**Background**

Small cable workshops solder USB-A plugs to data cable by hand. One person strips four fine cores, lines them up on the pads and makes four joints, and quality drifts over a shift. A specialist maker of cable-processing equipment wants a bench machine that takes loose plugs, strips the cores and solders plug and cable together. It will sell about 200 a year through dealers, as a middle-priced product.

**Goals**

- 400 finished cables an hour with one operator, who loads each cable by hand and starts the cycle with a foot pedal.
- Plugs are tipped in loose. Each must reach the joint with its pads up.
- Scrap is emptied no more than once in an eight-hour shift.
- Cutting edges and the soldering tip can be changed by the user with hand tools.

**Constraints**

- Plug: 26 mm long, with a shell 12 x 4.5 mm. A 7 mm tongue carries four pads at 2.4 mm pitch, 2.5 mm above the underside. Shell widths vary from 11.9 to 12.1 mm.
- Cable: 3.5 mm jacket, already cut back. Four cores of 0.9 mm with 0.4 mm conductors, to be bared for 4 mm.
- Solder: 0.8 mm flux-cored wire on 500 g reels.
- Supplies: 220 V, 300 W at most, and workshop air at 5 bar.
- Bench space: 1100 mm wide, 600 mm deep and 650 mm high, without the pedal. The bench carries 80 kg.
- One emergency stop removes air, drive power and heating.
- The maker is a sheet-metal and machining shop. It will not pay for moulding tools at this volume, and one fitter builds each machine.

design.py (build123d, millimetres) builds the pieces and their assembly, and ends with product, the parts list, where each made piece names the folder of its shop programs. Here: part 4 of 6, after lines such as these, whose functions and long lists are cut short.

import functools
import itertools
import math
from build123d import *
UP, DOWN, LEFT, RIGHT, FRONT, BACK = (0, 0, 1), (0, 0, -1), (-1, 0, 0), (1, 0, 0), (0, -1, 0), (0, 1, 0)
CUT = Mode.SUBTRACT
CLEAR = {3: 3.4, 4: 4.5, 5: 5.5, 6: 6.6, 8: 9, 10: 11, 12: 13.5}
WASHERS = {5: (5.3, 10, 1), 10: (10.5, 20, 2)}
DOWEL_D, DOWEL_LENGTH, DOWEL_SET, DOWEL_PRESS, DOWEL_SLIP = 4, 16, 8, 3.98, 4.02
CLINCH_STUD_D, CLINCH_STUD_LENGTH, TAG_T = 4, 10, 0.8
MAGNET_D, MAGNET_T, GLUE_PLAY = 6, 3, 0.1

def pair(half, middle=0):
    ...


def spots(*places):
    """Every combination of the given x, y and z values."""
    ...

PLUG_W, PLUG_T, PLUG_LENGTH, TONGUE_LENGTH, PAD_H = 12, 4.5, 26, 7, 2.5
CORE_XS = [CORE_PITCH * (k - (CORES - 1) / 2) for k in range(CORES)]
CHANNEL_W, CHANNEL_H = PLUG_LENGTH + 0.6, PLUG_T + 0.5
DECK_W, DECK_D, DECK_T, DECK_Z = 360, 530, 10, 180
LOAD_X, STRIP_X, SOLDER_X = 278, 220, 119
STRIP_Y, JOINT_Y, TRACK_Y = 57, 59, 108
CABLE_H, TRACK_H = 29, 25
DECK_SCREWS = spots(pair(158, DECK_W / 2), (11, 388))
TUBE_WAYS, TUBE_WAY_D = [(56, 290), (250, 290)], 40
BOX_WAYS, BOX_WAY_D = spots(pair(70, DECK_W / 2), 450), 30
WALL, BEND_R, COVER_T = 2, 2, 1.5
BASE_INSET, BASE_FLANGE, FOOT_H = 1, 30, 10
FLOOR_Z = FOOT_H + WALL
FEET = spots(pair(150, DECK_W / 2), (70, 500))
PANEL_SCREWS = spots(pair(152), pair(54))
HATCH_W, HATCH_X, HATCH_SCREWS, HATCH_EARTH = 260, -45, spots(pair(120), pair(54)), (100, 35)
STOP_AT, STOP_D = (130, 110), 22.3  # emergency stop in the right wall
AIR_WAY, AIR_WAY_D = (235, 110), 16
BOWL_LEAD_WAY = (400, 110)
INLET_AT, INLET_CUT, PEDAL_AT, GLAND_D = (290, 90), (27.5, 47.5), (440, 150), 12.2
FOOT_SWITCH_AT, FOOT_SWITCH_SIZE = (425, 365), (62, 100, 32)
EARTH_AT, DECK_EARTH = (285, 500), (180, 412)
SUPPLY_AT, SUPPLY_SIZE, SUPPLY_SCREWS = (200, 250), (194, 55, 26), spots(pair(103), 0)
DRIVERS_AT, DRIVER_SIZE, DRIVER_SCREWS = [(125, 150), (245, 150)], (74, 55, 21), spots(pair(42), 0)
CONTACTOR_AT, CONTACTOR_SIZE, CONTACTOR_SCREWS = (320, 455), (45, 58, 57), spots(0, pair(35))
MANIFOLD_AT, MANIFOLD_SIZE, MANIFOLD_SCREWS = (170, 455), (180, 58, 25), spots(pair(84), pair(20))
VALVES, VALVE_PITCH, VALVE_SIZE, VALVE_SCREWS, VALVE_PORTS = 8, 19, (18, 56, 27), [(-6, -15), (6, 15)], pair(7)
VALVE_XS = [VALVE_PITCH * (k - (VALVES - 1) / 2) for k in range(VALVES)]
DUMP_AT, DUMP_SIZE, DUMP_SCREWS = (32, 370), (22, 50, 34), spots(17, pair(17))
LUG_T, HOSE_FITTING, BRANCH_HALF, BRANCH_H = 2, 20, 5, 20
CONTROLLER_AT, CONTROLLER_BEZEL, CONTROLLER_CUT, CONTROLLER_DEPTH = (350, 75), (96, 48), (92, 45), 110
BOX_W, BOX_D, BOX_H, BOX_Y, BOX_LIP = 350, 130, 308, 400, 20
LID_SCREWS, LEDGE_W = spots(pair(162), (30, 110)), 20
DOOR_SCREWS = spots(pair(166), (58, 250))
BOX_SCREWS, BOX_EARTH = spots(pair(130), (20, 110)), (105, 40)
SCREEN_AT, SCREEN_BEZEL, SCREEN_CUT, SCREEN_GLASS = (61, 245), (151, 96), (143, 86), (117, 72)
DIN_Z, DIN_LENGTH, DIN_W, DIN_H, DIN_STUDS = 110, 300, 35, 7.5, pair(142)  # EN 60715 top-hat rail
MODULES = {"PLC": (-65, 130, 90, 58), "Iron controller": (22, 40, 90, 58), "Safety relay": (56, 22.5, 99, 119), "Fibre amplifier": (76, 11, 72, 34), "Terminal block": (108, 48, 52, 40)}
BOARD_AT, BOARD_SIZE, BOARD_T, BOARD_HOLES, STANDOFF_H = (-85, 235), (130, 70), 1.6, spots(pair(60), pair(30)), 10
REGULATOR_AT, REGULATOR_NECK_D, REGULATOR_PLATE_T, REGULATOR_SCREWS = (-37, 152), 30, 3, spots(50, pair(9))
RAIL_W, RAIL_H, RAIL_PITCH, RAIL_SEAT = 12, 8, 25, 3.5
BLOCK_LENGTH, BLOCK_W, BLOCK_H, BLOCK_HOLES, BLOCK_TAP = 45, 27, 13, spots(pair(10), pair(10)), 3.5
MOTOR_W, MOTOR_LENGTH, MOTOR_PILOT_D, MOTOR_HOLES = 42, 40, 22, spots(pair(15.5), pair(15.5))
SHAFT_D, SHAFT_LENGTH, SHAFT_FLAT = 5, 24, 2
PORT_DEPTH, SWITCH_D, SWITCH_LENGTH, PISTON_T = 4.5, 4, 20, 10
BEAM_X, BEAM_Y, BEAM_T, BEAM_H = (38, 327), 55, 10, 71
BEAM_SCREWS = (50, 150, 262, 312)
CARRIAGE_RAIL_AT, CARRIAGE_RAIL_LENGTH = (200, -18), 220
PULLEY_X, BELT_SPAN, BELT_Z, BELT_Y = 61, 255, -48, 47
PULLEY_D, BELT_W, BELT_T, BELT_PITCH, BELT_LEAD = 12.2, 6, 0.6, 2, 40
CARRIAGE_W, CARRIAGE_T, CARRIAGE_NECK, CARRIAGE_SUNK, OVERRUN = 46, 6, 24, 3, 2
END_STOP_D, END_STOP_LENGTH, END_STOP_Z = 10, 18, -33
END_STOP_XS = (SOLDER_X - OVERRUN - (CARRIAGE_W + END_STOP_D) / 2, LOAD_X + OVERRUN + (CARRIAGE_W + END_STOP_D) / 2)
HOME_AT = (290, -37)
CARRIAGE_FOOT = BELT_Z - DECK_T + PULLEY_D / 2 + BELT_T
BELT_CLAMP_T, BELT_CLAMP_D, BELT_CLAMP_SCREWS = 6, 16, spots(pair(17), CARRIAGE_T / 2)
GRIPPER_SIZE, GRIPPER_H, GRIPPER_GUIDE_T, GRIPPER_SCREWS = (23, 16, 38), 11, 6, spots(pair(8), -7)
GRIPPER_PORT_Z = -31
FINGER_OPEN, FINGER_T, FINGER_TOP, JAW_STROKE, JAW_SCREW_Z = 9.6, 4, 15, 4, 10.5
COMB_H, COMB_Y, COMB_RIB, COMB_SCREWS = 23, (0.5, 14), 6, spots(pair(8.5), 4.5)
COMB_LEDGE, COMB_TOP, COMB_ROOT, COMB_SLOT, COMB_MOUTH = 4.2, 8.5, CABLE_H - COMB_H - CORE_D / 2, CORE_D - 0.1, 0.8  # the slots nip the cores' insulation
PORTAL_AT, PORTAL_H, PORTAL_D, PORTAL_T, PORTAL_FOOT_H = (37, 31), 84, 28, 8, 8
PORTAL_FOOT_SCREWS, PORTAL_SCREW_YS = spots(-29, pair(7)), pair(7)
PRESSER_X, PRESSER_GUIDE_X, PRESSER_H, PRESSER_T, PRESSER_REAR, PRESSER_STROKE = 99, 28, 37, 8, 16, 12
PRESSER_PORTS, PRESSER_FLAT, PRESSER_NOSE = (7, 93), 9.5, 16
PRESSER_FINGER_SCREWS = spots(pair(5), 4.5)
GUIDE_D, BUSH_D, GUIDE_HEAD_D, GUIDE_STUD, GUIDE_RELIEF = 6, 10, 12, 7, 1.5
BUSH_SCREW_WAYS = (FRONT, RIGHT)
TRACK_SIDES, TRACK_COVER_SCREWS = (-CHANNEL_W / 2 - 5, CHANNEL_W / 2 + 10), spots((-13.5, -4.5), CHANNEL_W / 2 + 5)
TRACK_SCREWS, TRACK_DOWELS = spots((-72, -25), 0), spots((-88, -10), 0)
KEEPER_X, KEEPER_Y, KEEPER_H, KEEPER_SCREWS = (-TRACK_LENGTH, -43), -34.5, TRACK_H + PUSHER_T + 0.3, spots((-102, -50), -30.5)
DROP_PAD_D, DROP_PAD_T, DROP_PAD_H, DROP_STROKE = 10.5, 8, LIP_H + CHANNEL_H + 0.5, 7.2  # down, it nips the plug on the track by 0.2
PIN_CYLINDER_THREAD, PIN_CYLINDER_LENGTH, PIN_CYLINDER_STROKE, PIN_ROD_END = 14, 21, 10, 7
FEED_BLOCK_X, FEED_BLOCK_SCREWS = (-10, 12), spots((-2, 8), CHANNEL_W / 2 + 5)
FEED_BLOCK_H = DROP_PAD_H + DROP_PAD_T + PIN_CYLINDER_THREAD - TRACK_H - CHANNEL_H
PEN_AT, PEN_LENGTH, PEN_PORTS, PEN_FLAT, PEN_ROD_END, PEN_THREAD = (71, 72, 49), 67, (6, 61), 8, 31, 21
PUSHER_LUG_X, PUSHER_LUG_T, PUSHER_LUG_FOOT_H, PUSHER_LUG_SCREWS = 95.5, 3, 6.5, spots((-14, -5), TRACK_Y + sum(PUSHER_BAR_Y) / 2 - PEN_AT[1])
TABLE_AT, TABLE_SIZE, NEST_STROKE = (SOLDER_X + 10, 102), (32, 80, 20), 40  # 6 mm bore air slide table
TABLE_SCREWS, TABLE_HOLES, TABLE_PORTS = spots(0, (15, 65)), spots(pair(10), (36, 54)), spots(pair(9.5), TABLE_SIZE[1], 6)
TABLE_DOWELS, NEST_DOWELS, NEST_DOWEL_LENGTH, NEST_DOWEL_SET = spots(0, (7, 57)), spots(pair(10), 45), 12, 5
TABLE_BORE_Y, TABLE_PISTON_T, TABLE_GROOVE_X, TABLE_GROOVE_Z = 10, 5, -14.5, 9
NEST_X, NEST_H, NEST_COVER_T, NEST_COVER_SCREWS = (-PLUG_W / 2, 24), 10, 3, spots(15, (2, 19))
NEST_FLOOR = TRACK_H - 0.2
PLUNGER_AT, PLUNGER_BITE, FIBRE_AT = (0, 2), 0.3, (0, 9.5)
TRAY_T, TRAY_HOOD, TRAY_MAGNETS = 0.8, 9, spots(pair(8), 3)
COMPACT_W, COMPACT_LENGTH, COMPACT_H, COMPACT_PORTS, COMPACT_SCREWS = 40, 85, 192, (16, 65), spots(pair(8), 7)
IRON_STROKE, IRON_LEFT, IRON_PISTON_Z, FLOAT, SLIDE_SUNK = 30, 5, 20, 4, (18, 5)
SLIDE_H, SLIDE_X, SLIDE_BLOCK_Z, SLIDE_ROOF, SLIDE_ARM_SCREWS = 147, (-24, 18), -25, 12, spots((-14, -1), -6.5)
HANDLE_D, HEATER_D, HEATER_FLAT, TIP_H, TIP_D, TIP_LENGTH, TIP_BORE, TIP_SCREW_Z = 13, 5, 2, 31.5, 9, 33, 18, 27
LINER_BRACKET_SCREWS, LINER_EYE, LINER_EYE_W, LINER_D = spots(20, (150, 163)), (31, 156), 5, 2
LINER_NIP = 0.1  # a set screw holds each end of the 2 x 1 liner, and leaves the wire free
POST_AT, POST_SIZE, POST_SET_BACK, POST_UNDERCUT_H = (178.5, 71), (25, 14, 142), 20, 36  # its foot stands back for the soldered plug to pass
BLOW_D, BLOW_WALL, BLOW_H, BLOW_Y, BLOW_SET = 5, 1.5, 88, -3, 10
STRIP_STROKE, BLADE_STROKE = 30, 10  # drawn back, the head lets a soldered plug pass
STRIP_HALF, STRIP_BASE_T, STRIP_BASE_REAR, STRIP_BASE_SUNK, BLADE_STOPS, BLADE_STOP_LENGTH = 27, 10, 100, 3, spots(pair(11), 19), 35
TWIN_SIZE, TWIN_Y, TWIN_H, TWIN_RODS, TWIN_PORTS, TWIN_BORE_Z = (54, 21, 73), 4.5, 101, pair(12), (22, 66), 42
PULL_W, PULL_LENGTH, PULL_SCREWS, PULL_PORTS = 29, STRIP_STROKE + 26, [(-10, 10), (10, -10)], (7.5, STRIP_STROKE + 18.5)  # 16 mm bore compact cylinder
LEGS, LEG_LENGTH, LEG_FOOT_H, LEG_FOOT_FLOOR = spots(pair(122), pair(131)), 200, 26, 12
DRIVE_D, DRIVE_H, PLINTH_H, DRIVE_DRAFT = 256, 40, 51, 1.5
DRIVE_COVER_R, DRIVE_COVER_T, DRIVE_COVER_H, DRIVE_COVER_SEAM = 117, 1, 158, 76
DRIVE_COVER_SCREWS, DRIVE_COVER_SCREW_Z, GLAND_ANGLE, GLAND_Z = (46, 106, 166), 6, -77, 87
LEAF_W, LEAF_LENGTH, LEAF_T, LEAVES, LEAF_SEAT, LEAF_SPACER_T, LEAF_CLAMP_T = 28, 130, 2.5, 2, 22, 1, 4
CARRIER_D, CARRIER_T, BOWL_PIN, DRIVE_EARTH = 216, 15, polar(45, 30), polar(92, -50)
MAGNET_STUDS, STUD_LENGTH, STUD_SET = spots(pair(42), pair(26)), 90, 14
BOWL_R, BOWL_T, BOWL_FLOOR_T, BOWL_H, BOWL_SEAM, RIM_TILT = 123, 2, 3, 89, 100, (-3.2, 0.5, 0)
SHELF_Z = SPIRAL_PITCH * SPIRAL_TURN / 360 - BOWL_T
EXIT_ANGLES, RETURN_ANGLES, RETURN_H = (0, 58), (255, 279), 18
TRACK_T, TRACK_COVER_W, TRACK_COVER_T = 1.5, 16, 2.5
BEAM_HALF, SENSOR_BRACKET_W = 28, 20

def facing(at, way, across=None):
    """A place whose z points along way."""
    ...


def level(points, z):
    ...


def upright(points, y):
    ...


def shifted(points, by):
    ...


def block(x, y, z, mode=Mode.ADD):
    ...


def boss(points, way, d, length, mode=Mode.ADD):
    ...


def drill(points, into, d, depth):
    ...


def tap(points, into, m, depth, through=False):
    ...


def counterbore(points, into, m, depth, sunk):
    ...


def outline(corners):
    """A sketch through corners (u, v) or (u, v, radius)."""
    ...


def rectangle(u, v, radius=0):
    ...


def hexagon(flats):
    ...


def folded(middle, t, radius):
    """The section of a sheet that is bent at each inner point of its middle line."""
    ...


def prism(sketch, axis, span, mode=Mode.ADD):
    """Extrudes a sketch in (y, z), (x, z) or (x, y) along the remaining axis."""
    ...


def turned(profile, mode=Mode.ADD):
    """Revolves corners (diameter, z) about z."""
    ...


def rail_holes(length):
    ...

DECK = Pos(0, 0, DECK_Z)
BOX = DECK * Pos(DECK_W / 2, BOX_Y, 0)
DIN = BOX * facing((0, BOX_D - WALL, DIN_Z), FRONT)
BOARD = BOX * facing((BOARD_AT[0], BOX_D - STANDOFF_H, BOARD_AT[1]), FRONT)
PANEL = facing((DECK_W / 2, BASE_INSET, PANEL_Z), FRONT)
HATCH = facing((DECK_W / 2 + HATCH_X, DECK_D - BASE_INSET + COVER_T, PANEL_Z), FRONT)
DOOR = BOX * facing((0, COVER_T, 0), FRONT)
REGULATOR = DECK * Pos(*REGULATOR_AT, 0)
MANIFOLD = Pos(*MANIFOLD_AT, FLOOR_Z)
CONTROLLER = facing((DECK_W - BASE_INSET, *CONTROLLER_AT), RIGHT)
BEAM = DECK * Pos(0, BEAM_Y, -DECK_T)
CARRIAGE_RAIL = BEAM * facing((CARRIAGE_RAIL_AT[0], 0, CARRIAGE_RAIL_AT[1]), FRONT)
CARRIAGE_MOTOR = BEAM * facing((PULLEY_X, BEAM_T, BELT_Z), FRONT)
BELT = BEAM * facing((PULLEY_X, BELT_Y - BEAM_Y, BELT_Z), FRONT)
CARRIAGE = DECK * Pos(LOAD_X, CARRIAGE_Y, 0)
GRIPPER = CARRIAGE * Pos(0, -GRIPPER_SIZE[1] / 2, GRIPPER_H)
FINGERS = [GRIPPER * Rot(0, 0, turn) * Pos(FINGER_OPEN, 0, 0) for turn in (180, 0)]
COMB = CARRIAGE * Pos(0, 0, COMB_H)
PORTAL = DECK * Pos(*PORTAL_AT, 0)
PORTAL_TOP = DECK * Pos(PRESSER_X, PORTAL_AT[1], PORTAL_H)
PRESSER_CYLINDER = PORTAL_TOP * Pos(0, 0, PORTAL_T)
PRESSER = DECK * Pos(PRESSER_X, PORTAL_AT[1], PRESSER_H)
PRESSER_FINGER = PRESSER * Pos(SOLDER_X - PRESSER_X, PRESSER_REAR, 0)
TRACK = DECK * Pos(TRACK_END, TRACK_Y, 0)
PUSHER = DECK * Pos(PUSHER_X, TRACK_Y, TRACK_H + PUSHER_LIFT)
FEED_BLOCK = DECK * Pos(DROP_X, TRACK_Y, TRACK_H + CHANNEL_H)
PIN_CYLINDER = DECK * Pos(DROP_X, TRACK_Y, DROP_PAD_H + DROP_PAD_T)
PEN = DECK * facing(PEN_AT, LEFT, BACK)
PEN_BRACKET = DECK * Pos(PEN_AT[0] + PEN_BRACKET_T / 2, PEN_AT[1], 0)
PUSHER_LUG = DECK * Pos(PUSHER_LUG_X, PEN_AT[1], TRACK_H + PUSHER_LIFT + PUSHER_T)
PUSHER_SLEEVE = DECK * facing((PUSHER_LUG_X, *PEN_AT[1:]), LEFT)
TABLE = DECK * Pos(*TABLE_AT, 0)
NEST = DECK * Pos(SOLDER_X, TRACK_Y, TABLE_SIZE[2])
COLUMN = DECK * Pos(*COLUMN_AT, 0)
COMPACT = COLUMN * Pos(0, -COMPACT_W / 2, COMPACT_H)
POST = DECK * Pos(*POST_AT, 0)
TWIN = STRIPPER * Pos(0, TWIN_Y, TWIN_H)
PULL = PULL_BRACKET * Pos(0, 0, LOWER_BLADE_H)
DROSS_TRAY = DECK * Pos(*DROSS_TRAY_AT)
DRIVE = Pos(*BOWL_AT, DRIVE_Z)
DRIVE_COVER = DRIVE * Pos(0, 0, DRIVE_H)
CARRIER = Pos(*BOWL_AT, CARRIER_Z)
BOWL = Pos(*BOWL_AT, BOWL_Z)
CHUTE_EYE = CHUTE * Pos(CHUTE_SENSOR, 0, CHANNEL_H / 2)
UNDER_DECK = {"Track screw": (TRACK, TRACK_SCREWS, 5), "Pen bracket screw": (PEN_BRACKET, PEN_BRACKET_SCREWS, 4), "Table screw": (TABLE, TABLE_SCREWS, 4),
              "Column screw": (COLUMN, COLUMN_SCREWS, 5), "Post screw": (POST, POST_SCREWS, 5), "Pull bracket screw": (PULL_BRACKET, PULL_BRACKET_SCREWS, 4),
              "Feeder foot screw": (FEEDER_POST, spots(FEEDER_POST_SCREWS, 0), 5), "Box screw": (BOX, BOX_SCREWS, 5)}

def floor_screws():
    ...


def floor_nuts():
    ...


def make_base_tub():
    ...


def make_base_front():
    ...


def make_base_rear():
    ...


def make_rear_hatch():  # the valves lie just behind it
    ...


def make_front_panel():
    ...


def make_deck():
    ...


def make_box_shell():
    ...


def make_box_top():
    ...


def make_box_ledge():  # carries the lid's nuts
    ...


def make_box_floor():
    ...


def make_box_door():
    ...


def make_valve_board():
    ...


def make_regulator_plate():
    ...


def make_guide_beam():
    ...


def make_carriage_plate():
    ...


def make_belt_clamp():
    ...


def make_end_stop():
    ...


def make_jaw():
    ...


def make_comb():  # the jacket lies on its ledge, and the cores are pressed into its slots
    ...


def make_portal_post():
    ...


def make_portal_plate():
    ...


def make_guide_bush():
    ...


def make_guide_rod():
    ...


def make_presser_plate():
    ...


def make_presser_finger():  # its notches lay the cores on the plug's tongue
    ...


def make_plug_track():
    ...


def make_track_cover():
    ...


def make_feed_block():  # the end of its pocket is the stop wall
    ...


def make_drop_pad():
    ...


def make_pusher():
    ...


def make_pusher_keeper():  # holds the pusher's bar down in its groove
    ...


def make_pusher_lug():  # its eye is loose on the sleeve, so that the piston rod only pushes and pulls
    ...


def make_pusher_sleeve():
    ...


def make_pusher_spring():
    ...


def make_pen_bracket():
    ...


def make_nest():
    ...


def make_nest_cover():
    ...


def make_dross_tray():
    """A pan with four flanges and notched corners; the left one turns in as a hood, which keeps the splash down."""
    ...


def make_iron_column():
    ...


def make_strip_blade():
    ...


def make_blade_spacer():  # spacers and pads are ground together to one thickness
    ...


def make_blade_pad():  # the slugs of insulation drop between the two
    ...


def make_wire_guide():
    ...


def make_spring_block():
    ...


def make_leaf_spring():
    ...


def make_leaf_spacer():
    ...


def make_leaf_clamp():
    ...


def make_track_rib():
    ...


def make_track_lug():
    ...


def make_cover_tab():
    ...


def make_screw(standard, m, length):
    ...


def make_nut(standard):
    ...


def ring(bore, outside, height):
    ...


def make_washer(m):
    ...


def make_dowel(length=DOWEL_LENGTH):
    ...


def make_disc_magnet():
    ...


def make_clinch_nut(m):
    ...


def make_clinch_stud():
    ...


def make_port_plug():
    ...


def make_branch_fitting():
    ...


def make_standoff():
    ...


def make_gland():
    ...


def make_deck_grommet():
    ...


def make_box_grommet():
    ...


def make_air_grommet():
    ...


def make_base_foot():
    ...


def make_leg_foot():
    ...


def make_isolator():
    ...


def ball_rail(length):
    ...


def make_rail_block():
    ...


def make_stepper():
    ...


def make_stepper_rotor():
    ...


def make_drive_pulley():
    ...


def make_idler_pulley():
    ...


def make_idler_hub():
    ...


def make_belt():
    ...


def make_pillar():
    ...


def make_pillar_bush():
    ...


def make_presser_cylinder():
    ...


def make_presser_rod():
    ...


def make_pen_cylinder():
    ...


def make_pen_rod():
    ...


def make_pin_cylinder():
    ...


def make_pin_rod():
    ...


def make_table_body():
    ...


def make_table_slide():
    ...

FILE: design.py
def make_gripper():
    width, depth, length = GRIPPER_SIZE
    with BuildPart() as body:
        block(pair(width / 2), pair(depth / 2), (-length, 0))
        block(pair(16.5), pair(5.5), (0, GRIPPER_GUIDE_T))
        for side in (-1, 1):
            way = (side * (FINGER_OPEN - 5 - JAW_STROKE), side * (FINGER_OPEN + 6))
            block(way, pair(4.05), (0.95, 3.05), CUT)
            block(way, pair(3.05), (1, GRIPPER_GUIDE_T), CUT)
            drill([(side * width / 2, 0, GRIPPER_PORT_Z)], (-side, 0, 0), 5, PORT_DEPTH)
        drill([(0, -5, -length)], UP, SWITCH_D, SWITCH_LENGTH)
        counterbore(upright(GRIPPER_SCREWS, -depth / 2), BACK, 3, depth, 2)
    return body.part


@functools.cache
def make_gripper_finger():
    with BuildPart() as finger:
        block((-5, 6), pair(4), (1, 3))
        block((-5, 6), pair(3), (3, GRIPPER_GUIDE_T))
        block((0, FINGER_T), pair(3), (GRIPPER_GUIDE_T, FINGER_TOP))
        drill([(0, 0, JAW_SCREW_Z)], RIGHT, CLEAR[3], FINGER_T)
    return finger.part


THROTTLE_MOUTH = (20, 0, 8.5)


def make_throttle():
    with BuildPart() as throttle:
        turned([(0, -4), (5, -4), (5, 0), (8, 0), (8, 3), (10, 3), (10, 14), (7, 14), (7, 17), (3, 17), (3, 22), (7, 22), (7, 26), (0, 26)])
        boss([(0, 0, THROTTLE_MOUTH[2])], RIGHT, 9.6, THROTTLE_MOUTH[0] - 3)
        boss([THROTTLE_MOUTH], LEFT, 7, 4)
        boss([THROTTLE_MOUTH], LEFT, 9.6, 1.5)
        drill([THROTTLE_MOUTH], LEFT, 4.1, 12)
        drill([THROTTLE_MOUTH], LEFT, 2, THROTTLE_MOUTH[0])
        drill([(0, 0, -4)], UP, 2.4, THROTTLE_MOUTH[2] + 5.5)
    return throttle.part


def make_regulator():
    gauge_z = -16
    with BuildPart() as unit:
        prism(rectangle(pair(20), pair(20), 6), "z", (-36, 0))
        turned([(0, 0), (REGULATOR_NECK_D, 0), (REGULATOR_NECK_D, 14), (27, 14), (27, 18), (29, 18), (28, 58, 2), (0, 58)])
        boss([(-20, 0, gauge_z)], LEFT, 11, 8)
        with Locations(facing((-28, 0, gauge_z), LEFT)):
            Cylinder(23, 26, align=(Align.CENTER, Align.CENTER, Align.MIN))
        boss([(-46, 0, gauge_z)], LEFT, 48, 9)
        drill([(-55, 0, gauge_z)], RIGHT, 42, 1.5)
        for side in (-1, 1):  # G1/4 ports with 8 mm push-in fittings
            boss([(0, side * 20, gauge_z - 4)], (0, side, 0), 15, 16)
            drill([(0, side * 36, gauge_z - 4)], (0, -side, 0), 8.2, 16)
        drill([(0, 0, -36)], UP, 34, 6)
    return unit.part


def make_filter_bowl():
    with BuildPart() as bowl:
        turned([(30, -30), (34, -30), (34, -104, 12), (10, -104), (10, -124), (0, -124), (0, -101), (30, -101, 9)])
    return bowl.part


def make_regulator_nut():
    with BuildPart() as nut:
        turned([(REGULATOR_NECK_D, 0), (42, 0, 1), (42, 7, 1), (REGULATOR_NECK_D, 7)])
    return nut.part


def make_manifold():
    width, depth, height = MANIFOLD_SIZE
    with BuildPart() as manifold:
        block(pair(width / 2), pair(depth / 2), (0, height))
        drill(level(MANIFOLD_SCREWS, 0), UP, CLEAR[4], height)
        drill([(x + u, v, height) for x in VALVE_XS for u, v in VALVE_SCREWS], DOWN, 3, 7)
        boss([(-width / 2, 0, height / 2)], LEFT, 15, 14)
        drill([(-width / 2 - 14, 0, height / 2)], RIGHT, 8.2, 14)
        boss(spots(width / 2, pair(10), height / 2), RIGHT, 12, 18)  # silencers
    return manifold.part


def make_valve():
    width, length, height = VALVE_SIZE
    with BuildPart() as valve:
        block(pair(width / 2), pair(length / 2), (0, height))
        block(pair(width / 2), (length / 2, length / 2 + 34), (2, height + 3))  # solenoid
        block(pair(5), (length / 2 + 14, length / 2 + 26), (height + 3, height + 10))  # keyed socket
        boss(spots(0, VALVE_PORTS, height), UP, 9.5, 14)
        drill(spots(0, VALVE_PORTS, height + 14), DOWN, 4.1, 12)
        drill(level(VALVE_SCREWS, 0), UP, 3.2, height)
    return valve.part


# Bought units: electrics

def cased(size, holes, terminals):
    """A unit in a case, with screw lugs and a row of terminals on top."""
    width, depth, height = size
    with BuildPart() as unit:
        block(pair(width / 2), pair(depth / 2), (0, height))
        for x, y in holes:
            block(pair(7, x), pair(7, y), (0, LUG_T))
        drill(level(holes, 0), UP, CLEAR[4], LUG_T)
        block(*terminals, (height, height + 8))
    return unit.part


def make_power_supply():
    return cased(SUPPLY_SIZE, SUPPLY_SCREWS, ((82, 94), pair(22)))


def make_stepper_driver():
    return cased(DRIVER_SIZE, DRIVER_SCREWS, (pair(32), (-26, -16)))


def make_contactor():
    return cased(CONTACTOR_SIZE, CONTACTOR_SCREWS, (pair(20), pair(24)))


def make_dump_valve():
    with BuildPart() as valve:
        add(cased(DUMP_SIZE, DUMP_SCREWS, (pair(8), (12, 24))))
        for side in (-1, 1):  # G1/4 ports with 8 mm push-in fittings
            boss([(0, side * DUMP_SIZE[1] / 2, MANIFOLD_SIZE[2] / 2)], (0, side, 0), 15, HOSE_FITTING)
            drill([(0, side * (DUMP_SIZE[1] / 2 + HOSE_FITTING), MANIFOLD_SIZE[2] / 2)], (0, -side, 0), 8.2, 16)
    return valve.part


def make_din_rail():
    with BuildPart() as rail:
        prism(folded([(-DIN_W / 2, DIN_H - 0.5), (-13, DIN_H - 0.5), (-13, 0.5), (13, 0.5), (13, DIN_H - 0.5), (DIN_W / 2, DIN_H - 0.5)], 1, 0.4), "x", pair(DIN_LENGTH / 2))
        drill(spots(DIN_STUDS, 0, 0), UP, CLEAR[4], 1)
    return rail.part


def make_module(name):
    """A unit that clips on the top-hat rail, with its terminals on the steps above and below."""
    _, width, height, depth = MODULES[name]
    with BuildPart() as module:
        block(pair(width / 2), pair(height / 2), (DIN_H - 3, depth - 14))
        block(pair(width / 2), pair(height / 2 - 14), (depth - 14, depth))
        block(pair(width), pair(DIN_W / 2), (DIN_H - 1, DIN_H), CUT)
        block(pair(width), pair(DIN_W / 2 - 1.5), (0, DIN_H), CUT)
    return module.part


def spring_clips(x, half, wall):
    """A pair of barbed arms that catch behind the edges of a panel cut-out."""
    arm, barb, root = 1, 0.6, -16
    for side in (-1, 1):
        block(pair(6, x), (side * (half - 2.5), side * half), (root + 2, 0), CUT)
        corners = [(half - arm, root), (half - 0.3, root), (half + barb, -wall - 1), (half + barb, -wall), (half, -wall), (half, -0.5), (half - arm, -0.5)]
        prism(outline([(side * y, z) for y, z in corners]), "x", pair(5, x))


def make_touch_panel():
    with BuildPart() as panel:
        prism(rectangle(pair(SCREEN_BEZEL[0] / 2), pair(SCREEN_BEZEL[1] / 2), 3), "z", (0, 5))
        block(pair(SCREEN_CUT[0] / 2 - 0.3), pair(SCREEN_CUT[1] / 2 - 0.3), (-30, 0))
        block(pair(SCREEN_GLASS[0] / 2), pair(SCREEN_GLASS[1] / 2), (3.8, 5), CUT)
        drill(spots(SCREEN_GLASS[0] / 2 + 7, (-13, 0, 13), 5), DOWN, 3.5, 1)  # status lamps
        for x in pair(45):
            spring_clips(x, SCREEN_CUT[1] / 2, COVER_T)
    return panel.part


def make_bowl_controller():
    with BuildPart() as controller:
        prism(rectangle(pair(CONTROLLER_BEZEL[0] / 2), pair(CONTROLLER_BEZEL[1] / 2), 2), "z", (0, 6))
        block(pair(CONTROLLER_CUT[0] / 2 - 0.2), pair(CONTROLLER_CUT[1] / 2 - 0.2), (-CONTROLLER_DEPTH, 0))
        block((-42, -4), pair(10), (5, 6), CUT)  # display
        boss(spots((11, 33), 0, 6), UP, 15, 13)  # amplitude and frequency
        for x in pair(28):
            spring_clips(x, CONTROLLER_CUT[1] / 2, WALL)
    return controller.part


def make_mains_inlet():
    with BuildPart() as inlet:
        block(pair(16), pair(28), (0, 3))
        block(pair(INLET_CUT[0] / 2 - 0.1), pair(INLET_CUT[1] / 2 - 0.1), (-24, 0))
        spring_clips(0, INLET_CUT[1] / 2, WALL)
        block(pair(11), (-20, -4), (-12, 3), CUT)  # IEC C14 mouth
        block(pair(10), (8, 21), (3, 6))  # rocker
    return inlet.part


def make_pedal_socket():
    with BuildPart() as socket:
        turned([(0, -12), (12, -12), (12, 0), (15, 0), (15, 2), (11, 2), (11, 8), (9, 8), (9, 0), (0, 0)])
    return socket.part


def make_foot_switch():
    width, length, height = FOOT_SWITCH_SIZE
    with BuildPart() as pedal:
        block(pair(width / 2 - 2), pair(length / 2 - 2), (0, 12))
        prism(outline([(-length / 2, 10), (length / 2, 10), (length / 2, height, 5), (-length / 2, height - 10, 5)]), "x", pair(width / 2))
    return pedal.part


def make_stop_button():
    with BuildPart() as button:
        turned([(0, -34), (20, -34), (20, -12), (22, -12), (22, 0), (30, 0), (30, 9), (20, 9), (20, 15), (32, 15), (32, 24, 4), (0, 26)])
    return button.part


def make_stop_nut():
    return ring(22, 30, 6)


def make_reed_switch():
    with BuildPart() as switch:
        boss([(0, 0, 0)], UP, SWITCH_D, SWITCH_LENGTH)
    return switch.part


def band_switch(tube_d):
    with BuildPart() as switch:
        turned([(tube_d, -2.5), (tube_d + 1, -2.5), (tube_d + 1, 2.5), (tube_d, 2.5)])
        block((tube_d / 2 + 0.1, tube_d / 2 + 6), pair(3), pair(10))
    return switch.part


def threaded_sensor(m, length, collar):
    with BuildPart() as sensor:
        boss([(0, 0, 0)], UP, m, length)
        prism(hexagon(1.6 * m), "z", (collar, collar + m / 2))
        turned([(0, length), (0.9 * m, length), (0.6 * m, length + 2.5 * m), (0, length + 2.5 * m)])
    return sensor.part


def make_ball_plunger():
    with BuildPart() as plunger:
        boss([(0, 0, 0.5)], UP, 4, 9)
        with Locations((0, 0, 1.2)):
            Sphere(1.2)
        block(pair(0.4), pair(2), (8.3, 9.5), CUT)
    return plunger.part


def make_handpiece():
    ribs = [c for z in range(238, 274, 4) for c in ((HANDLE_D - 0.4, z), (HANDLE_D - 0.4, z + 2), (HANDLE_D - 2, z + 2), (HANDLE_D - 2, z + 4))]
    with BuildPart() as iron:
        turned([(0, 80), (8, 80), (8, 70), (14, 72), (14, 84), (HANDLE_D, 86), (HANDLE_D, 238), *ribs, (0, 274)])
    return iron.part


def make_solder_tip():
    blade_t, blade_h, tooth_w, gap_depth = 2.5, 12, 1.5, 1.5
    with BuildPart() as tip:
        turned([(0, blade_h), (TIP_D, blade_h), (TIP_D, TIP_LENGTH), (0, TIP_LENGTH)])
        drill([(0, 0, TIP_LENGTH)], DOWN, HEATER_D + 0.05, TIP_BORE)
        block(pair(CORE_XS[-1] + tooth_w / 2), pair(blade_t / 2), (gap_depth, blade_h))
        for x in CORE_XS:  # one tooth for each pad
            block(pair(tooth_w / 2, x), pair(blade_t / 2), (0, gap_depth))
        tap([(0, TIP_D / 2, TIP_SCREW_Z)], FRONT, 3, TIP_D / 2, through=True)
    return tip.part


def make_heater():
    with BuildPart() as heater:
        turned([(0, TIP_LENGTH - TIP_BORE), (HEATER_D, TIP_LENGTH - TIP_BORE), (HEATER_D, TIP_LENGTH + 1), (8, TIP_LENGTH + 1), (8, 80), (0, 80)])
        block(pair(HEATER_D), (HEATER_FLAT, HEATER_D), pair(3, TIP_SCREW_Z), CUT)  # the tip's screw bears here, and clocks the teeth
    return heater.part


# Fasteners: what they are, and the way that each copy goes in.
# Those on the bowl feeder, on moving links and on the end stops, and all set screws but the tip's and the needle's, go in with medium threadlocker

SCREWS = {
    "Deck screw": ("ISO4762", 5, 10), "Panel screw": ("ISO7045", 4, 8), "Hatch screw": ("ISO7045", 4, 8), "Door screw": ("ISO7045", 4, 8), "Unit screw": ("ISO7045", 4, 6), "Earth screw": ("ISO7045", 4, 6),
    "Manifold screw": ("ISO4762", 4, 30), "Valve screw": ("ISO4762", 3, 32), "Board screw": ("ISO7045", 3, 6), "Box screw": ("ISO4762", 5, 16),
    "Regulator screw": ("ISO4762", 4, 10), "Beam screw": ("ISO4762", 5, 14), "Carriage rail screw": ("ISO4762", 3, 10), "Carriage motor screw": ("ISO4762", 3, 14),
    "Pulley set screw": ("ISO4026", 3, 6), "Idler bolt": ("ISO4762", 5, 30), "End stop screw": ("ISO4762", 4, 25), "Carriage screw": ("ISO4762", 3, 6),
    "Belt clamp screw": ("ISO4762", 3, 12), "Gripper screw": ("ISO4762", 3, 20), "Jaw screw": ("ISO4762", 3, 8), "Comb screw": ("ISO4762", 3, 10),
    "Portal foot screw": ("ISO4762", 4, 16), "Portal screw": ("ISO4762", 4, 12), "Finger screw": ("ISO7380", 3, 6), "Track screw": ("ISO4762", 5, 20),
    "Track cover screw": ("ISO7380", 3, 8), "Pen bracket screw": ("ISO4762", 4, 20), "Pusher screw": ("ISO4762", 3, 10), "Table screw": ("ISO4762", 4, 16),
    "Nest screw": ("ISO4762", 3, 12), "Nest cover screw": ("ISO7380", 3, 10), "Column screw": ("ISO4762", 5, 20), "Iron rail screw": ("ISO4762", 3, 10),
    "Compact screw": ("ISO4762", 4, 45), "Upper slide screw": ("ISO4762", 3, 25), "Lower slide screw": ("ISO4762", 3, 12), "Float screw": ("ISO4762", 5, 40),
    "Arm screw": ("ISO4762", 4, 16), "Cap screw": ("ISO4762", 4, 16), "Tip set screw": ("ISO4026", 3, 3), "Liner bracket screw": ("ISO4762", 3, 8),
    "Post screw": ("ISO4762", 5, 20), "Swivel screw": ("ISO4762", 4, 16), "Tube set screw": ("ISO4026", 3, 4), "Strip rail screw": ("ISO4762", 3, 10),
    "Strip base screw": ("ISO4762", 3, 10), "Upright screw": ("ISO4762", 5, 16), "Twin screw": ("ISO4762", 4, 25), "Holder screw": ("ISO4762", 4, 30),
    "Lower blade screw": ("ISO7380", 3, 16), "Upper blade screw": ("ISO4762", 3, 12), "Blade stop screw": ("ISO4017", 4, BLADE_STOP_LENGTH), "Pull bracket screw": ("ISO4762", 4, 16),
    "Pull screw": ("ISO4762", 3, 60), "Feeder foot screw": ("ISO4762", 5, 20), "Feeder screw": ("ISO4762", 4, 14), "Feeder motor screw": ("ISO4762", 3, 6),
    "Roller set screw": ("ISO4026", 3, 5), "Bearing screw": ("ISO4762", 3, 10), "Tension screw": ("ISO4026", 6, 6), "Reel bracket screw": ("ISO4762", 4, 10),
    "Spindle screw": ("ISO4762", 6, 12), "Isolator screw": ("ISO4762", 8, 16), "Spring block screw": ("ISO4762", 6, 30), "Leaf bolt": ("ISO4762", 6, 20),
    "Armature screw": ("ISO4762", 6, 16), "Drive cover screw": ("ISO7045", 4, 8), "Bowl bolt": ("ISO4762", 10, 50), "Cover screw": ("ISO7045", 4, 8),
    "Chute post screw": ("ISO4762", 4, 12), "Chute screw": ("ISO4762", 4, 12), "Turning screw": ("ISO4762", 3, 8),
    "Keeper screw": ("ISO7380", 3, 8), "Feed block screw": ("ISO4762", 3, 35), "Gauge screw": ("ISO4762", 3, 8), "Needle set screw": ("ISO4026", 3, 3), "Bush screw": ("ISO4762", 3, 10), "Lid screw": ("ISO7045", 4, 8), "Clip screw": ("ISO7045", 4, 6),
    "Liner set screw": ("ISO4026", 2, 3), "Leg": ("ROD", 12, LEG_LENGTH), "Jack stud": ("ROD", 8, STUD_LENGTH)}
NUT_KINDS = {"Leg nut": "ISO4032 M12", "Jack nut": "ISO4032 M8", "Idler nut": "ISO7040 M5", "Blade stop nut": "ISO4032 M4", "Presser lock nut": "ISO4035 M6",
             "Pusher lock nut": "ISO4035 M5", "Pull lock nut": "ISO4035 M5", "Nose nut": "ISO4035 M16x1.5", "Beam nut": "ISO4035 M6", "Lift nut": "ISO4035 M6", "Gland nut": "ISO4035 M12x1.5",
             "Home nut": "ISO4035 M8x1", "Rail nut": "ISO4032 M4", "Earth nut": "ISO4032 M4", "Plunger nut": "ISO4032 M4", "Turning nut": "ISO4032 M3"}
WAYS = {}


def fitted(name, shape, places):
    WAYS.setdefault(name, []).extend([round(v, 4) for v in Plane(place).z_dir] for place in places)
    return [place * shape for place in places]


def screws(name, place, points, way):
    """Screws whose heads bear at the points and look along way."""
    return fitted(name, make_screw(*SCREWS[name]), [place * facing(p, way) for p in points])


def nuts(name, place, points, way):
    return fitted(name, make_nut(NUT_KINDS[name]), [place * facing(p, way) for p in points])


def from_below(name):
    place, holes, _ = UNDER_DECK[name]
    return screws(name, place, level(holes, -DECK_T), DOWN)


def rail_screws(name, place, length):
    return screws(name, place, spots(rail_holes(length), 0, RAIL_SEAT), UP)


def liner_screw(place, bore, z):
    return screws("Liner set screw", place, [(LINER_D - LINER_NIP - bore / 2 + SCREWS["Liner set screw"][2], 0, z)], RIGHT)


def on_cover(angle, z, r=DRIVE_COVER_R):
    return DRIVE_COVER * Rot(0, 0, angle) * facing((r, 0, z), RIGHT)


# Air ports: each throttle's x points along its tube
THROTTLES = {
    "presser": [PRESSER_CYLINDER * facing((-PRESSER_FLAT, 0, z), LEFT, UP) for z in PRESSER_PORTS],
    "iron": [COMPACT * facing((-COMPACT_W / 2, 0, z), LEFT, UP) for z in COMPACT_PORTS],
    "blades": [TWIN * facing((TWIN_SIZE[0] / 2, 0, z), RIGHT, UP) * Rot(0, 0, turn) for z, turn in zip(TWIN_PORTS, (18, 0))],
    "pull": [PULL * facing((PULL_W / 2, y, 0), RIGHT, UP) for y in PULL_PORTS],
    "nest": [TABLE * facing(port, BACK, UP) for port in TABLE_PORTS],
    "clamp": [GRIPPER * facing((side * GRIPPER_SIZE[0] / 2, 0, GRIPPER_PORT_Z), (side, 0, 0), DOWN) for side in (-1, 1)],
    "pusher": [PEN * facing((PEN_FLAT, 0, z), RIGHT, FRONT) * Rot(0, 0, turn) for z, turn in zip(PEN_PORTS, (0, -60))],
    "jet": [POST * facing((3, POST_SIZE[1] / 2, BLOW_H), BACK, DOWN)],  # set to a gentle puff
    "drop": [PIN_CYLINDER * facing((0, 0, PIN_CYLINDER_LENGTH), UP, BACK) * Rot(0, 0, 45)]}  # lets the pad rise once the pusher is under it
# The switches of iron, blades, pull and nest lie beside their pistons' magnets when these are drawn back
REED_SWITCHES = [COMPACT * Pos(9, COMPACT_W / 2 - 2.5, IRON_PISTON_Z + IRON_STROKE - IRON_LEFT + (PISTON_T - SWITCH_LENGTH) / 2),
                 TWIN * Pos(0, TWIN_SIZE[1] / 2 - 2.5, TWIN_BORE_Z + BLADE_STROKE + (PISTON_T - SWITCH_LENGTH) / 2),
                 PULL * facing((0, PULL_LENGTH - SWITCH_LENGTH, PULL_W / 2 - 2.5), BACK),
                 TABLE * facing((TABLE_GROOVE_X, TABLE_BORE_Y + NEST_STROKE + (TABLE_PISTON_T - SWITCH_LENGTH) / 2, TABLE_GROOVE_Z), BACK),
                 GRIPPER * facing((0, -5, SWITCH_LENGTH - GRIPPER_SIZE[2]), DOWN)]
PRESSER_SWITCH, PEN_SWITCH = PRESSER_CYLINDER * Pos(0, 0, 55) * Rot(0, 0, 110), PEN * Pos(0, 0, 38) * Rot(0, 0, 90)
BEAM_HEADS = [CHUTE_EYE * Rot(flip, 0, 0) * Pos(0, 0, BEAM_HALF - 7) for flip in (0, 180)]
HOME_SENSOR = BEAM * facing((HOME_AT[0], -2, HOME_AT[1]), BACK)
FIBRE = NEST * Pos(*FIBRE_AT, NEST_H + 0.2)
GLANDS = [on_cover(GLAND_ANGLE, GLAND_Z), facing((BASE_INSET, *BOWL_LEAD_WAY), LEFT)]
INLET = facing((INLET_AT[0], DECK_D - BASE_INSET, INLET_AT[1]), BACK)
PEDAL = facing((DECK_W - BASE_INSET, *PEDAL_AT), RIGHT)
STOP = facing((DECK_W - BASE_INSET, *STOP_AT), RIGHT)
SPIRAL_END = BOWL * Pos(0, 0, SHELF_Z + BOWL_T / 2) * Rot(0, 0, EXIT_ANGLES[0])
# Earth points, each with a ring terminal: screws in the base, under the deck, in the bowl drive and under the bowl's carrier; studs in the control box and the hatch
EARTH_SCREWS = [Pos(*EARTH_AT, FLOOR_Z), DECK * facing((*DECK_EARTH, -DECK_T), DOWN), DRIVE * Pos(*DRIVE_EARTH, PLINTH_H), CARRIER * facing((*DRIVE_EARTH, 0), DOWN)]
EARTH_STUDS = [BOX * facing((BOX_EARTH[0], BOX_D - WALL, BOX_EARTH[1]), FRONT), HATCH * Pos(*HATCH_EARTH, COVER_T)]
JET_VALVE = 4
BRANCH = MANIFOLD * Pos(VALVE_XS[0], VALVE_PORTS[0], MANIFOLD_SIZE[2] + VALVE_SIZE[2] + 14)

if __name__ == "__main__":
    foot, clinch_nut, standoff, valve, driver, gland, deck_grommet = make_base_foot(), make_clinch_nut(5), make_standoff(), make_valve(), make_stepper_driver(), make_gland(), make_deck_grommet()
    runner, stepper, rotor, finger, jaw, end_stop, dowel = make_rail_block(), make_stepper(), make_stepper_rotor(), make_gripper_finger(), make_jaw(), make_end_stop(), make_dowel()
    throttle, reed_switch, beam_head, wire_guide = make_throttle(), make_reed_switch(), threaded_sensor(6, 22, 7 + TRACK_T), make_wire_guide()
    strip_blade, spacer, leg_foot, isolator, spring_block = make_strip_blade(), make_blade_spacer(), make_leg_foot(), make_isolator(), make_spring_block()
    leaf, leaf_spacer, leaf_clamp, rib, lug, tab = make_leaf_spring(), make_leaf_spacer(), make_leaf_clamp(), make_track_rib(), make_track_lug(), make_cover_tab()
    small_nut, stud, tag, pad, disc_magnet = make_clinch_nut(4), make_clinch_stud(), ring(4.3, 9, TAG_T), make_blade_pad(), make_disc_magnet()
    pillar, pillar_bush, short_dowel, ledge = make_pillar(), make_pillar_bush(), make_dowel(NEST_DOWEL_LENGTH), make_box_ledge()
    leaf_pitch, slide_front = LEAF_T + LEAF_SPACER_T, -COMPACT_W / 2
    slide_holes = shifted(BLOCK_HOLES, (0, SLIDE_BLOCK_Z))
    assembly = Compound(children=[
        Pos(0, 0, FOOT_H) * make_base_tub(),  # Base tub-1
        facing((DECK_W / 2, BASE_INSET + WALL, FOOT_H), FRONT) * make_base_front(),  # Base front-1
        facing((DECK_W / 2, DECK_D - BASE_INSET, FOOT_H), FRONT) * make_base_rear(),  # Base rear-1
        *[facing((x, y, DECK_Z - DECK_T - WALL), DOWN) * clinch_nut for x, y in DECK_SCREWS],  # Base nut
        *[facing((x, y, FOOT_H), DOWN) * small_nut for x, y in floor_nuts()],  # Floor nut
        *[Pos(x, y, FLOOR_Z) * small_nut for x, y in FEET],  # Foot nut
        *[PANEL * facing((x, y, -WALL), DOWN) * small_nut for x, y in PANEL_SCREWS],  # Panel nut
        *[HATCH * Pos(x, y, COVER_T + WALL) * small_nut for x, y in HATCH_SCREWS],  # Hatch nut
        HATCH * make_rear_hatch(),  # Rear hatch-1
        *screws("Hatch screw", HATCH, level(HATCH_SCREWS, 0), DOWN),  # Hatch screw
        *[Pos(x, y, FOOT_H) * foot for x, y in FEET],  # Base foot
        PANEL * make_front_panel(),  # Front panel-1
        *screws("Panel screw", PANEL, level(PANEL_SCREWS, COVER_T), UP),  # Panel screw
        DECK * make_deck(),  # Deck-1
        *screws("Deck screw", DECK, level(DECK_SCREWS, -5.5), UP),  # Deck screw
        *[DECK * Pos(*at) * deck_grommet for at in TUBE_WAYS],  # Deck grommet
        *[DECK * facing((x, y, -DECK_T), DOWN) * make_box_grommet() for x, y in BOX_WAYS],  # Box grommet
        Pos(*SUPPLY_AT, FLOOR_Z) * make_power_supply(),  # Power supply-1
        *[Pos(*at, FLOOR_Z) * driver for at in DRIVERS_AT],  # Stepper driver
        Pos(*CONTACTOR_AT, FLOOR_Z) * make_contactor(),  # Bowl contactor-1

        CONTROLLER * make_bowl_controller(),  # Bowl controller-1
        Pos(*DUMP_AT, FLOOR_Z) * make_dump_valve(),  # Dump valve-1
        *screws("Unit screw", Pos(), level(floor_screws(), FLOOR_Z + LUG_T), UP),  # Unit screw
        *[s for place in EARTH_SCREWS for s in screws("Earth screw", place, [(0, 0, TAG_T)], UP)],  # Earth screw
        *[place * Pos(0, 0, -t) * stud for place, t in zip(EARTH_STUDS, (WALL, COVER_T))],  # Earth stud
        *[n for place in EARTH_STUDS for n in nuts("Earth nut", place, [(0, 0, TAG_T)], UP)],  # Earth nut
        *[place * tag for place in EARTH_SCREWS + EARTH_STUDS],  # Earth tag
        MANIFOLD * make_manifold(),  # Manifold-1
        *screws("Manifold screw", MANIFOLD, level(MANIFOLD_SCREWS, MANIFOLD_SIZE[2]), UP),  # Manifold screw
        *[MANIFOLD * Pos(x, 0, MANIFOLD_SIZE[2]) * valve for x in VALVE_XS],  # Solenoid valve
        *screws("Valve screw", MANIFOLD, [(x + u, v, MANIFOLD_SIZE[2] + VALVE_SIZE[2]) for x in VALVE_XS for u, v in VALVE_SCREWS], UP),  # Valve screw
        MANIFOLD * Pos(VALVE_XS[JET_VALVE], VALVE_PORTS[1], MANIFOLD_SIZE[2] + VALVE_SIZE[2] + 14) * make_port_plug(),  # Port plug-1
        BRANCH * make_branch_fitting(),  # Branch fitting-1
        INLET * make_mains_inlet(),  # Mains inlet-1
        PEDAL * make_pedal_socket(),  # Pedal socket-1
        Pos(*FOOT_SWITCH_AT) * make_foot_switch(),  # Foot switch-1
        STOP * make_stop_button(),  # Stop button-1
        STOP * facing((0, 0, -WALL), DOWN) * make_stop_nut(),  # Stop button nut-1
        facing((BASE_INSET, *AIR_WAY), LEFT) * make_air_grommet(),  # Air grommet-1
        *fitted("Gland", gland, GLANDS),  # Gland
        *nuts("Gland nut", GLANDS[0], [(0, 0, -DRIVE_COVER_T - 0.45)], DOWN),  # Gland nut
        *nuts("Gland nut", GLANDS[1], [(0, 0, -WALL)], DOWN),  # Gland nut
        *nuts("Gland nut", PEDAL, [(0, 0, -WALL)], DOWN),  # Gland nut
        REGULATOR * make_regulator_plate(),  # Regulator plate-1
        *screws("Regulator screw", REGULATOR, level(REGULATOR_SCREWS, REGULATOR_PLATE_T), UP),  # Regulator screw
        REGULATOR * make_regulator(),  # Regulator-1
        REGULATOR * make_filter_bowl(),  # Filter bowl-1
        REGULATOR * Pos(0, 0, REGULATOR_PLATE_T) * make_regulator_nut(),  # Regulator nut-1

        BOX * make_box_shell(),  # Box shell-1
        BOX * make_box_floor(),  # Box floor-1
        *[BOX * Pos(x, (front + rear) / 2, BOX_H - WALL) * Rot(0, 0, 180 * (x < 0)) * ledge for (x, front), (_, rear) in (LID_SCREWS[:2], LID_SCREWS[2:])],  # Box ledge
        *[BOX * facing((x, y, BOX_H - 2 * WALL), DOWN) * small_nut for x, y in LID_SCREWS],  # Lid nut
        BOX * Pos(0, 0, BOX_H - WALL) * make_box_top(),  # Box top-1
        *screws("Lid screw", BOX, level(LID_SCREWS, BOX_H), UP),  # Lid screw
        *[BOX * Pos(x, y, WALL) * clinch_nut for x, y in BOX_SCREWS],  # Box nut
        *from_below("Box screw"),  # Box screw
        DOOR * make_box_door(),  # Box door-1
        *[DOOR * facing((x, y, -WALL), DOWN) * small_nut for x, y in DOOR_SCREWS],  # Door nut
        *screws("Door screw", DOOR, level(DOOR_SCREWS, COVER_T), UP),  # Door screw
        DOOR * Pos(*SCREEN_AT, COVER_T) * make_touch_panel(),  # Touch panel-1
        DIN * make_din_rail(),  # DIN rail-1
        *[DIN * Pos(x, 0, -WALL) * stud for x in DIN_STUDS],  # Rail stud
        *nuts("Rail nut", DIN, spots(DIN_STUDS, 0, 1), UP),  # Rail nut
        DIN * Pos(MODULES["PLC"][0], 0) * make_module("PLC"),  # PLC-1
        DIN * Pos(MODULES["Iron controller"][0], 0) * make_module("Iron controller"),  # Iron controller-1
        DIN * Pos(MODULES["Safety relay"][0], 0) * make_module("Safety relay"),  # Safety relay-1
        DIN * Pos(MODULES["Fibre amplifier"][0], 0) * make_module("Fibre amplifier"),  # Fibre amplifier-1
        DIN * Pos(MODULES["Terminal block"][0], 0) * make_module("Terminal block"),  # Terminal block-1
        *[BOARD * Pos(x, y, -STANDOFF_H) * standoff for x, y in BOARD_HOLES],  # Standoff
        BOARD * make_valve_board(),  # Valve board-1
        *screws("Board screw", BOARD, level(BOARD_HOLES, BOARD_T), UP),  # Board screw

        BEAM * make_guide_beam(),  # Guide beam-1
        *screws("Beam screw", DECK, spots(BEAM_SCREWS, BEAM_Y + BEAM_T / 2, -5.5), UP),  # Beam screw
        CARRIAGE_RAIL * ball_rail(CARRIAGE_RAIL_LENGTH),  # Carriage rail-1
        *rail_screws("Carriage rail screw", CARRIAGE_RAIL, CARRIAGE_RAIL_LENGTH),  # Carriage rail screw
        CARRIAGE_RAIL * Pos(LOAD_X - CARRIAGE_RAIL_AT[0], 0) * runner,  # Carriage block-1
        CARRIAGE_MOTOR * stepper,  # Carriage motor-1
        CARRIAGE_MOTOR * rotor,  # Carriage rotor-1
        *screws("Carriage motor screw", CARRIAGE_MOTOR, level(MOTOR_HOLES, BEAM_T), UP),  # Carriage motor screw
        BELT * make_drive_pulley(),  # Drive pulley-1
        *screws("Pulley set screw", BELT, [(SHAFT_FLAT + 6, 0, -BELT_W / 2 - 4.5)], RIGHT),  # Pulley set screw
        BELT * Pos(BELT_SPAN, 0) * make_idler_hub(),  # Idler hub-1
        BELT * Pos(BELT_SPAN, 0) * make_idler_pulley(),  # Idler pulley-1
        *screws("Idler bolt", BELT, [(BELT_SPAN, 0, BELT_W / 2 + 2.6)], UP),  # Idler bolt
        *nuts("Idler nut", BEAM, [(PULLEY_X + BELT_SPAN, BEAM_T, BELT_Z)], BACK),  # Idler nut
        BELT * make_belt(),  # Belt-1
        *[BEAM * facing((x, 0, END_STOP_Z), FRONT) * end_stop for x in END_STOP_XS],  # End stop
        *screws("End stop screw", BEAM, spots(END_STOP_XS, -END_STOP_LENGTH, END_STOP_Z), FRONT),  # End stop screw
        HOME_SENSOR * threaded_sensor(8, 30, 24),  # Home sensor-1
        *nuts("Home nut", BEAM, upright([HOME_AT], BEAM_T), BACK),  # Home nut
        CARRIAGE * make_carriage_plate(),  # Carriage plate-1
        *screws("Carriage screw", CARRIAGE, upright(shifted(BLOCK_HOLES, (0, CARRIAGE_RAIL_AT[1] - DECK_T)), CARRIAGE_SUNK), FRONT),  # Carriage screw
        CARRIAGE * Pos(0, 0, CARRIAGE_FOOT) * make_belt_clamp(),  # Belt clamp-1
        *screws("Belt clamp screw", CARRIAGE, level(BELT_CLAMP_SCREWS, CARRIAGE_FOOT - BELT_CLAMP_T), DOWN),  # Belt clamp screw
        GRIPPER * make_gripper(),  # Gripper-1
        *screws("Gripper screw", GRIPPER, upright(GRIPPER_SCREWS, 2 - GRIPPER_SIZE[1] / 2), FRONT),  # Gripper screw
        *[place * finger for place in FINGERS],  # Gripper finger
        *[place * jaw for place in FINGERS],  # Jaw
        *[s for place in FINGERS for s in screws("Jaw screw", place, [(FINGER_T, 0, JAW_SCREW_Z)], RIGHT)],  # Jaw screw
        COMB * make_comb(),  # Comb-1
        *screws("Comb screw", COMB, level(COMB_SCREWS, COMB_LEDGE), UP),  # Comb screw

        PORTAL * make_portal_post(),  # Portal post-1
        *screws("Portal foot screw", PORTAL, level(PORTAL_FOOT_SCREWS, PORTAL_FOOT_H), UP),  # Portal foot screw
        PORTAL_TOP * make_portal_plate(),  # Portal plate-1
        *screws("Portal screw", PORTAL, spots(0, PORTAL_SCREW_YS, PORTAL_H + PORTAL_T - 4.4), UP),  # Portal screw
        PORTAL_TOP * Pos(PRESSER_GUIDE_X, 0) * make_guide_bush(),  # Guide bush-1
        *[s for way in BUSH_SCREW_WAYS for s in screws("Bush screw", PORTAL_TOP * Pos(PRESSER_GUIDE_X, 0, PORTAL_T / 2), [Vector(way) * (BUSH_D / 2 + SCREWS["Bush screw"][2])], way)],  # Bush screw
        PRESSER_CYLINDER * make_presser_cylinder(),  # Presser cylinder-1
        PRESSER_CYLINDER * make_presser_rod(),  # Presser rod-1
        *nuts("Nose nut", PORTAL_TOP, [(0, 0, 0)], DOWN),  # Nose nut
        PRESSER_SWITCH * band_switch(17.4),  # Presser switch-1
        PRESSER * make_presser_plate(),  # Presser plate-1
        *nuts("Presser lock nut", PRESSER, [(0, 0, PRESSER_T)], UP),  # Presser lock nut
        PRESSER * Pos(PRESSER_GUIDE_X, 0, PRESSER_T) * make_guide_rod(),  # Guide rod-1
        PRESSER_FINGER * make_presser_finger(),  # Presser finger-1
        *screws("Finger screw", PRESSER_FINGER, upright(PRESSER_FINGER_SCREWS, 1), BACK),  # Finger screw

        TRACK * make_plug_track(),  # Plug track-1
        *[TRACK * Pos(x, y, DOWEL_SET - DOWEL_LENGTH) * dowel for x, y in TRACK_DOWELS],  # Track dowel
        *from_below("Track screw"),  # Track screw
        TRACK * Pos(0, 0, TRACK_H + CHANNEL_H) * make_track_cover(),  # Track cover-1
        *screws("Track cover screw", TRACK, level(TRACK_COVER_SCREWS, TRACK_H + CHANNEL_H + TRACK_T), UP),  # Track cover screw
        FEED_BLOCK * make_feed_block(),  # Feed block-1
        *screws("Feed block screw", FEED_BLOCK, level(FEED_BLOCK_SCREWS, FEED_BLOCK_H), UP),  # Feed block screw
        PIN_CYLINDER * make_pin_cylinder(),  # Drop cylinder-1
        PIN_CYLINDER * make_pin_rod(),  # Drop rod-1
        PIN_CYLINDER * Pos(0, 0, -DROP_PAD_T) * make_drop_pad(),  # Drop pad-1
        TRACK * Pos(0, 0, KEEPER_H) * make_pusher_keeper(),  # Pusher keeper-1
        *screws("Keeper screw", TRACK, level(KEEPER_SCREWS, KEEPER_H + WALL), UP),  # Keeper screw
        PEN_BRACKET * make_pen_bracket(),  # Pen bracket-1
        *from_below("Pen bracket screw"),  # Pen bracket screw
        PEN * make_pen_cylinder(),  # Pusher cylinder-1
        PEN * make_pen_rod(),  # Pusher rod-1
        PEN_SWITCH * band_switch(17.6),  # Pusher switch-1
        PUSHER_LUG * make_pusher_lug(),  # Pusher lug-1
        PUSHER_SLEEVE * make_pusher_sleeve(),  # Pusher sleeve-1
        PUSHER_SLEEVE * make_pusher_spring(),  # Pusher spring-1
        PUSHER_SLEEVE * facing((0, 0, -PUSHER_LUG_T), DOWN) * make_washer(5),  # Pusher washer-1
        *nuts("Pusher lock nut", PUSHER_SLEEVE, [(0, 0, -PUSHER_LUG_T - WASHERS[5][2])], DOWN),  # Pusher lock nut
        PUSHER * make_pusher(),  # Pusher-1
        *screws("Pusher screw", PUSHER_LUG, level(PUSHER_LUG_SCREWS, PUSHER_LUG_FOOT_H), UP),  # Pusher screw
        TABLE * make_table_body(),  # Table body-1
        TABLE * make_table_slide(),  # Table slide-1
        *[TABLE * Pos(x, y, -DECK_T) * dowel for x, y in TABLE_DOWELS],  # Table dowel
        *from_below("Table screw"),  # Table screw
        NEST * make_nest(),  # Nest-1
        *[TABLE * Pos(x, y, TABLE_SIZE[2] - NEST_DOWEL_SET) * short_dowel for x, y in NEST_DOWELS],  # Nest dowel
        *screws("Nest screw", TABLE, level(TABLE_HOLES, TABLE_SIZE[2] + NEST_H - 3.5), UP),  # Nest screw
        NEST * Pos(0, 0, NEST_H) * make_nest_cover(),  # Nest cover-1
        *screws("Nest cover screw", NEST, level(NEST_COVER_SCREWS, NEST_H + NEST_COVER_T), UP),  # Nest cover screw
        DECK * Pos(SOLDER_X + PLUNGER_AT[0], TRACK_Y + PLUNGER_AT[1], NEST_FLOOR + PLUG_T - PLUNGER_BITE) * make_ball_plunger(),  # Ball plunger-1
        *nuts("Plunger nut", NEST, level([PLUNGER_AT], NEST_H + NEST_COVER_T), UP),  # Plunger nut
        FIBRE * threaded_sensor(3, 8, NEST_COVER_T - 0.2),  # Plug fibre-1
        DROSS_TRAY * make_dross_tray(),  # Dross tray-1
        *[DROSS_TRAY * Pos(x, y, -MAGNET_T) * disc_magnet for x, y in TRAY_MAGNETS],  # Tray magnet

        COLUMN * make_iron_column(),  # Iron column-1
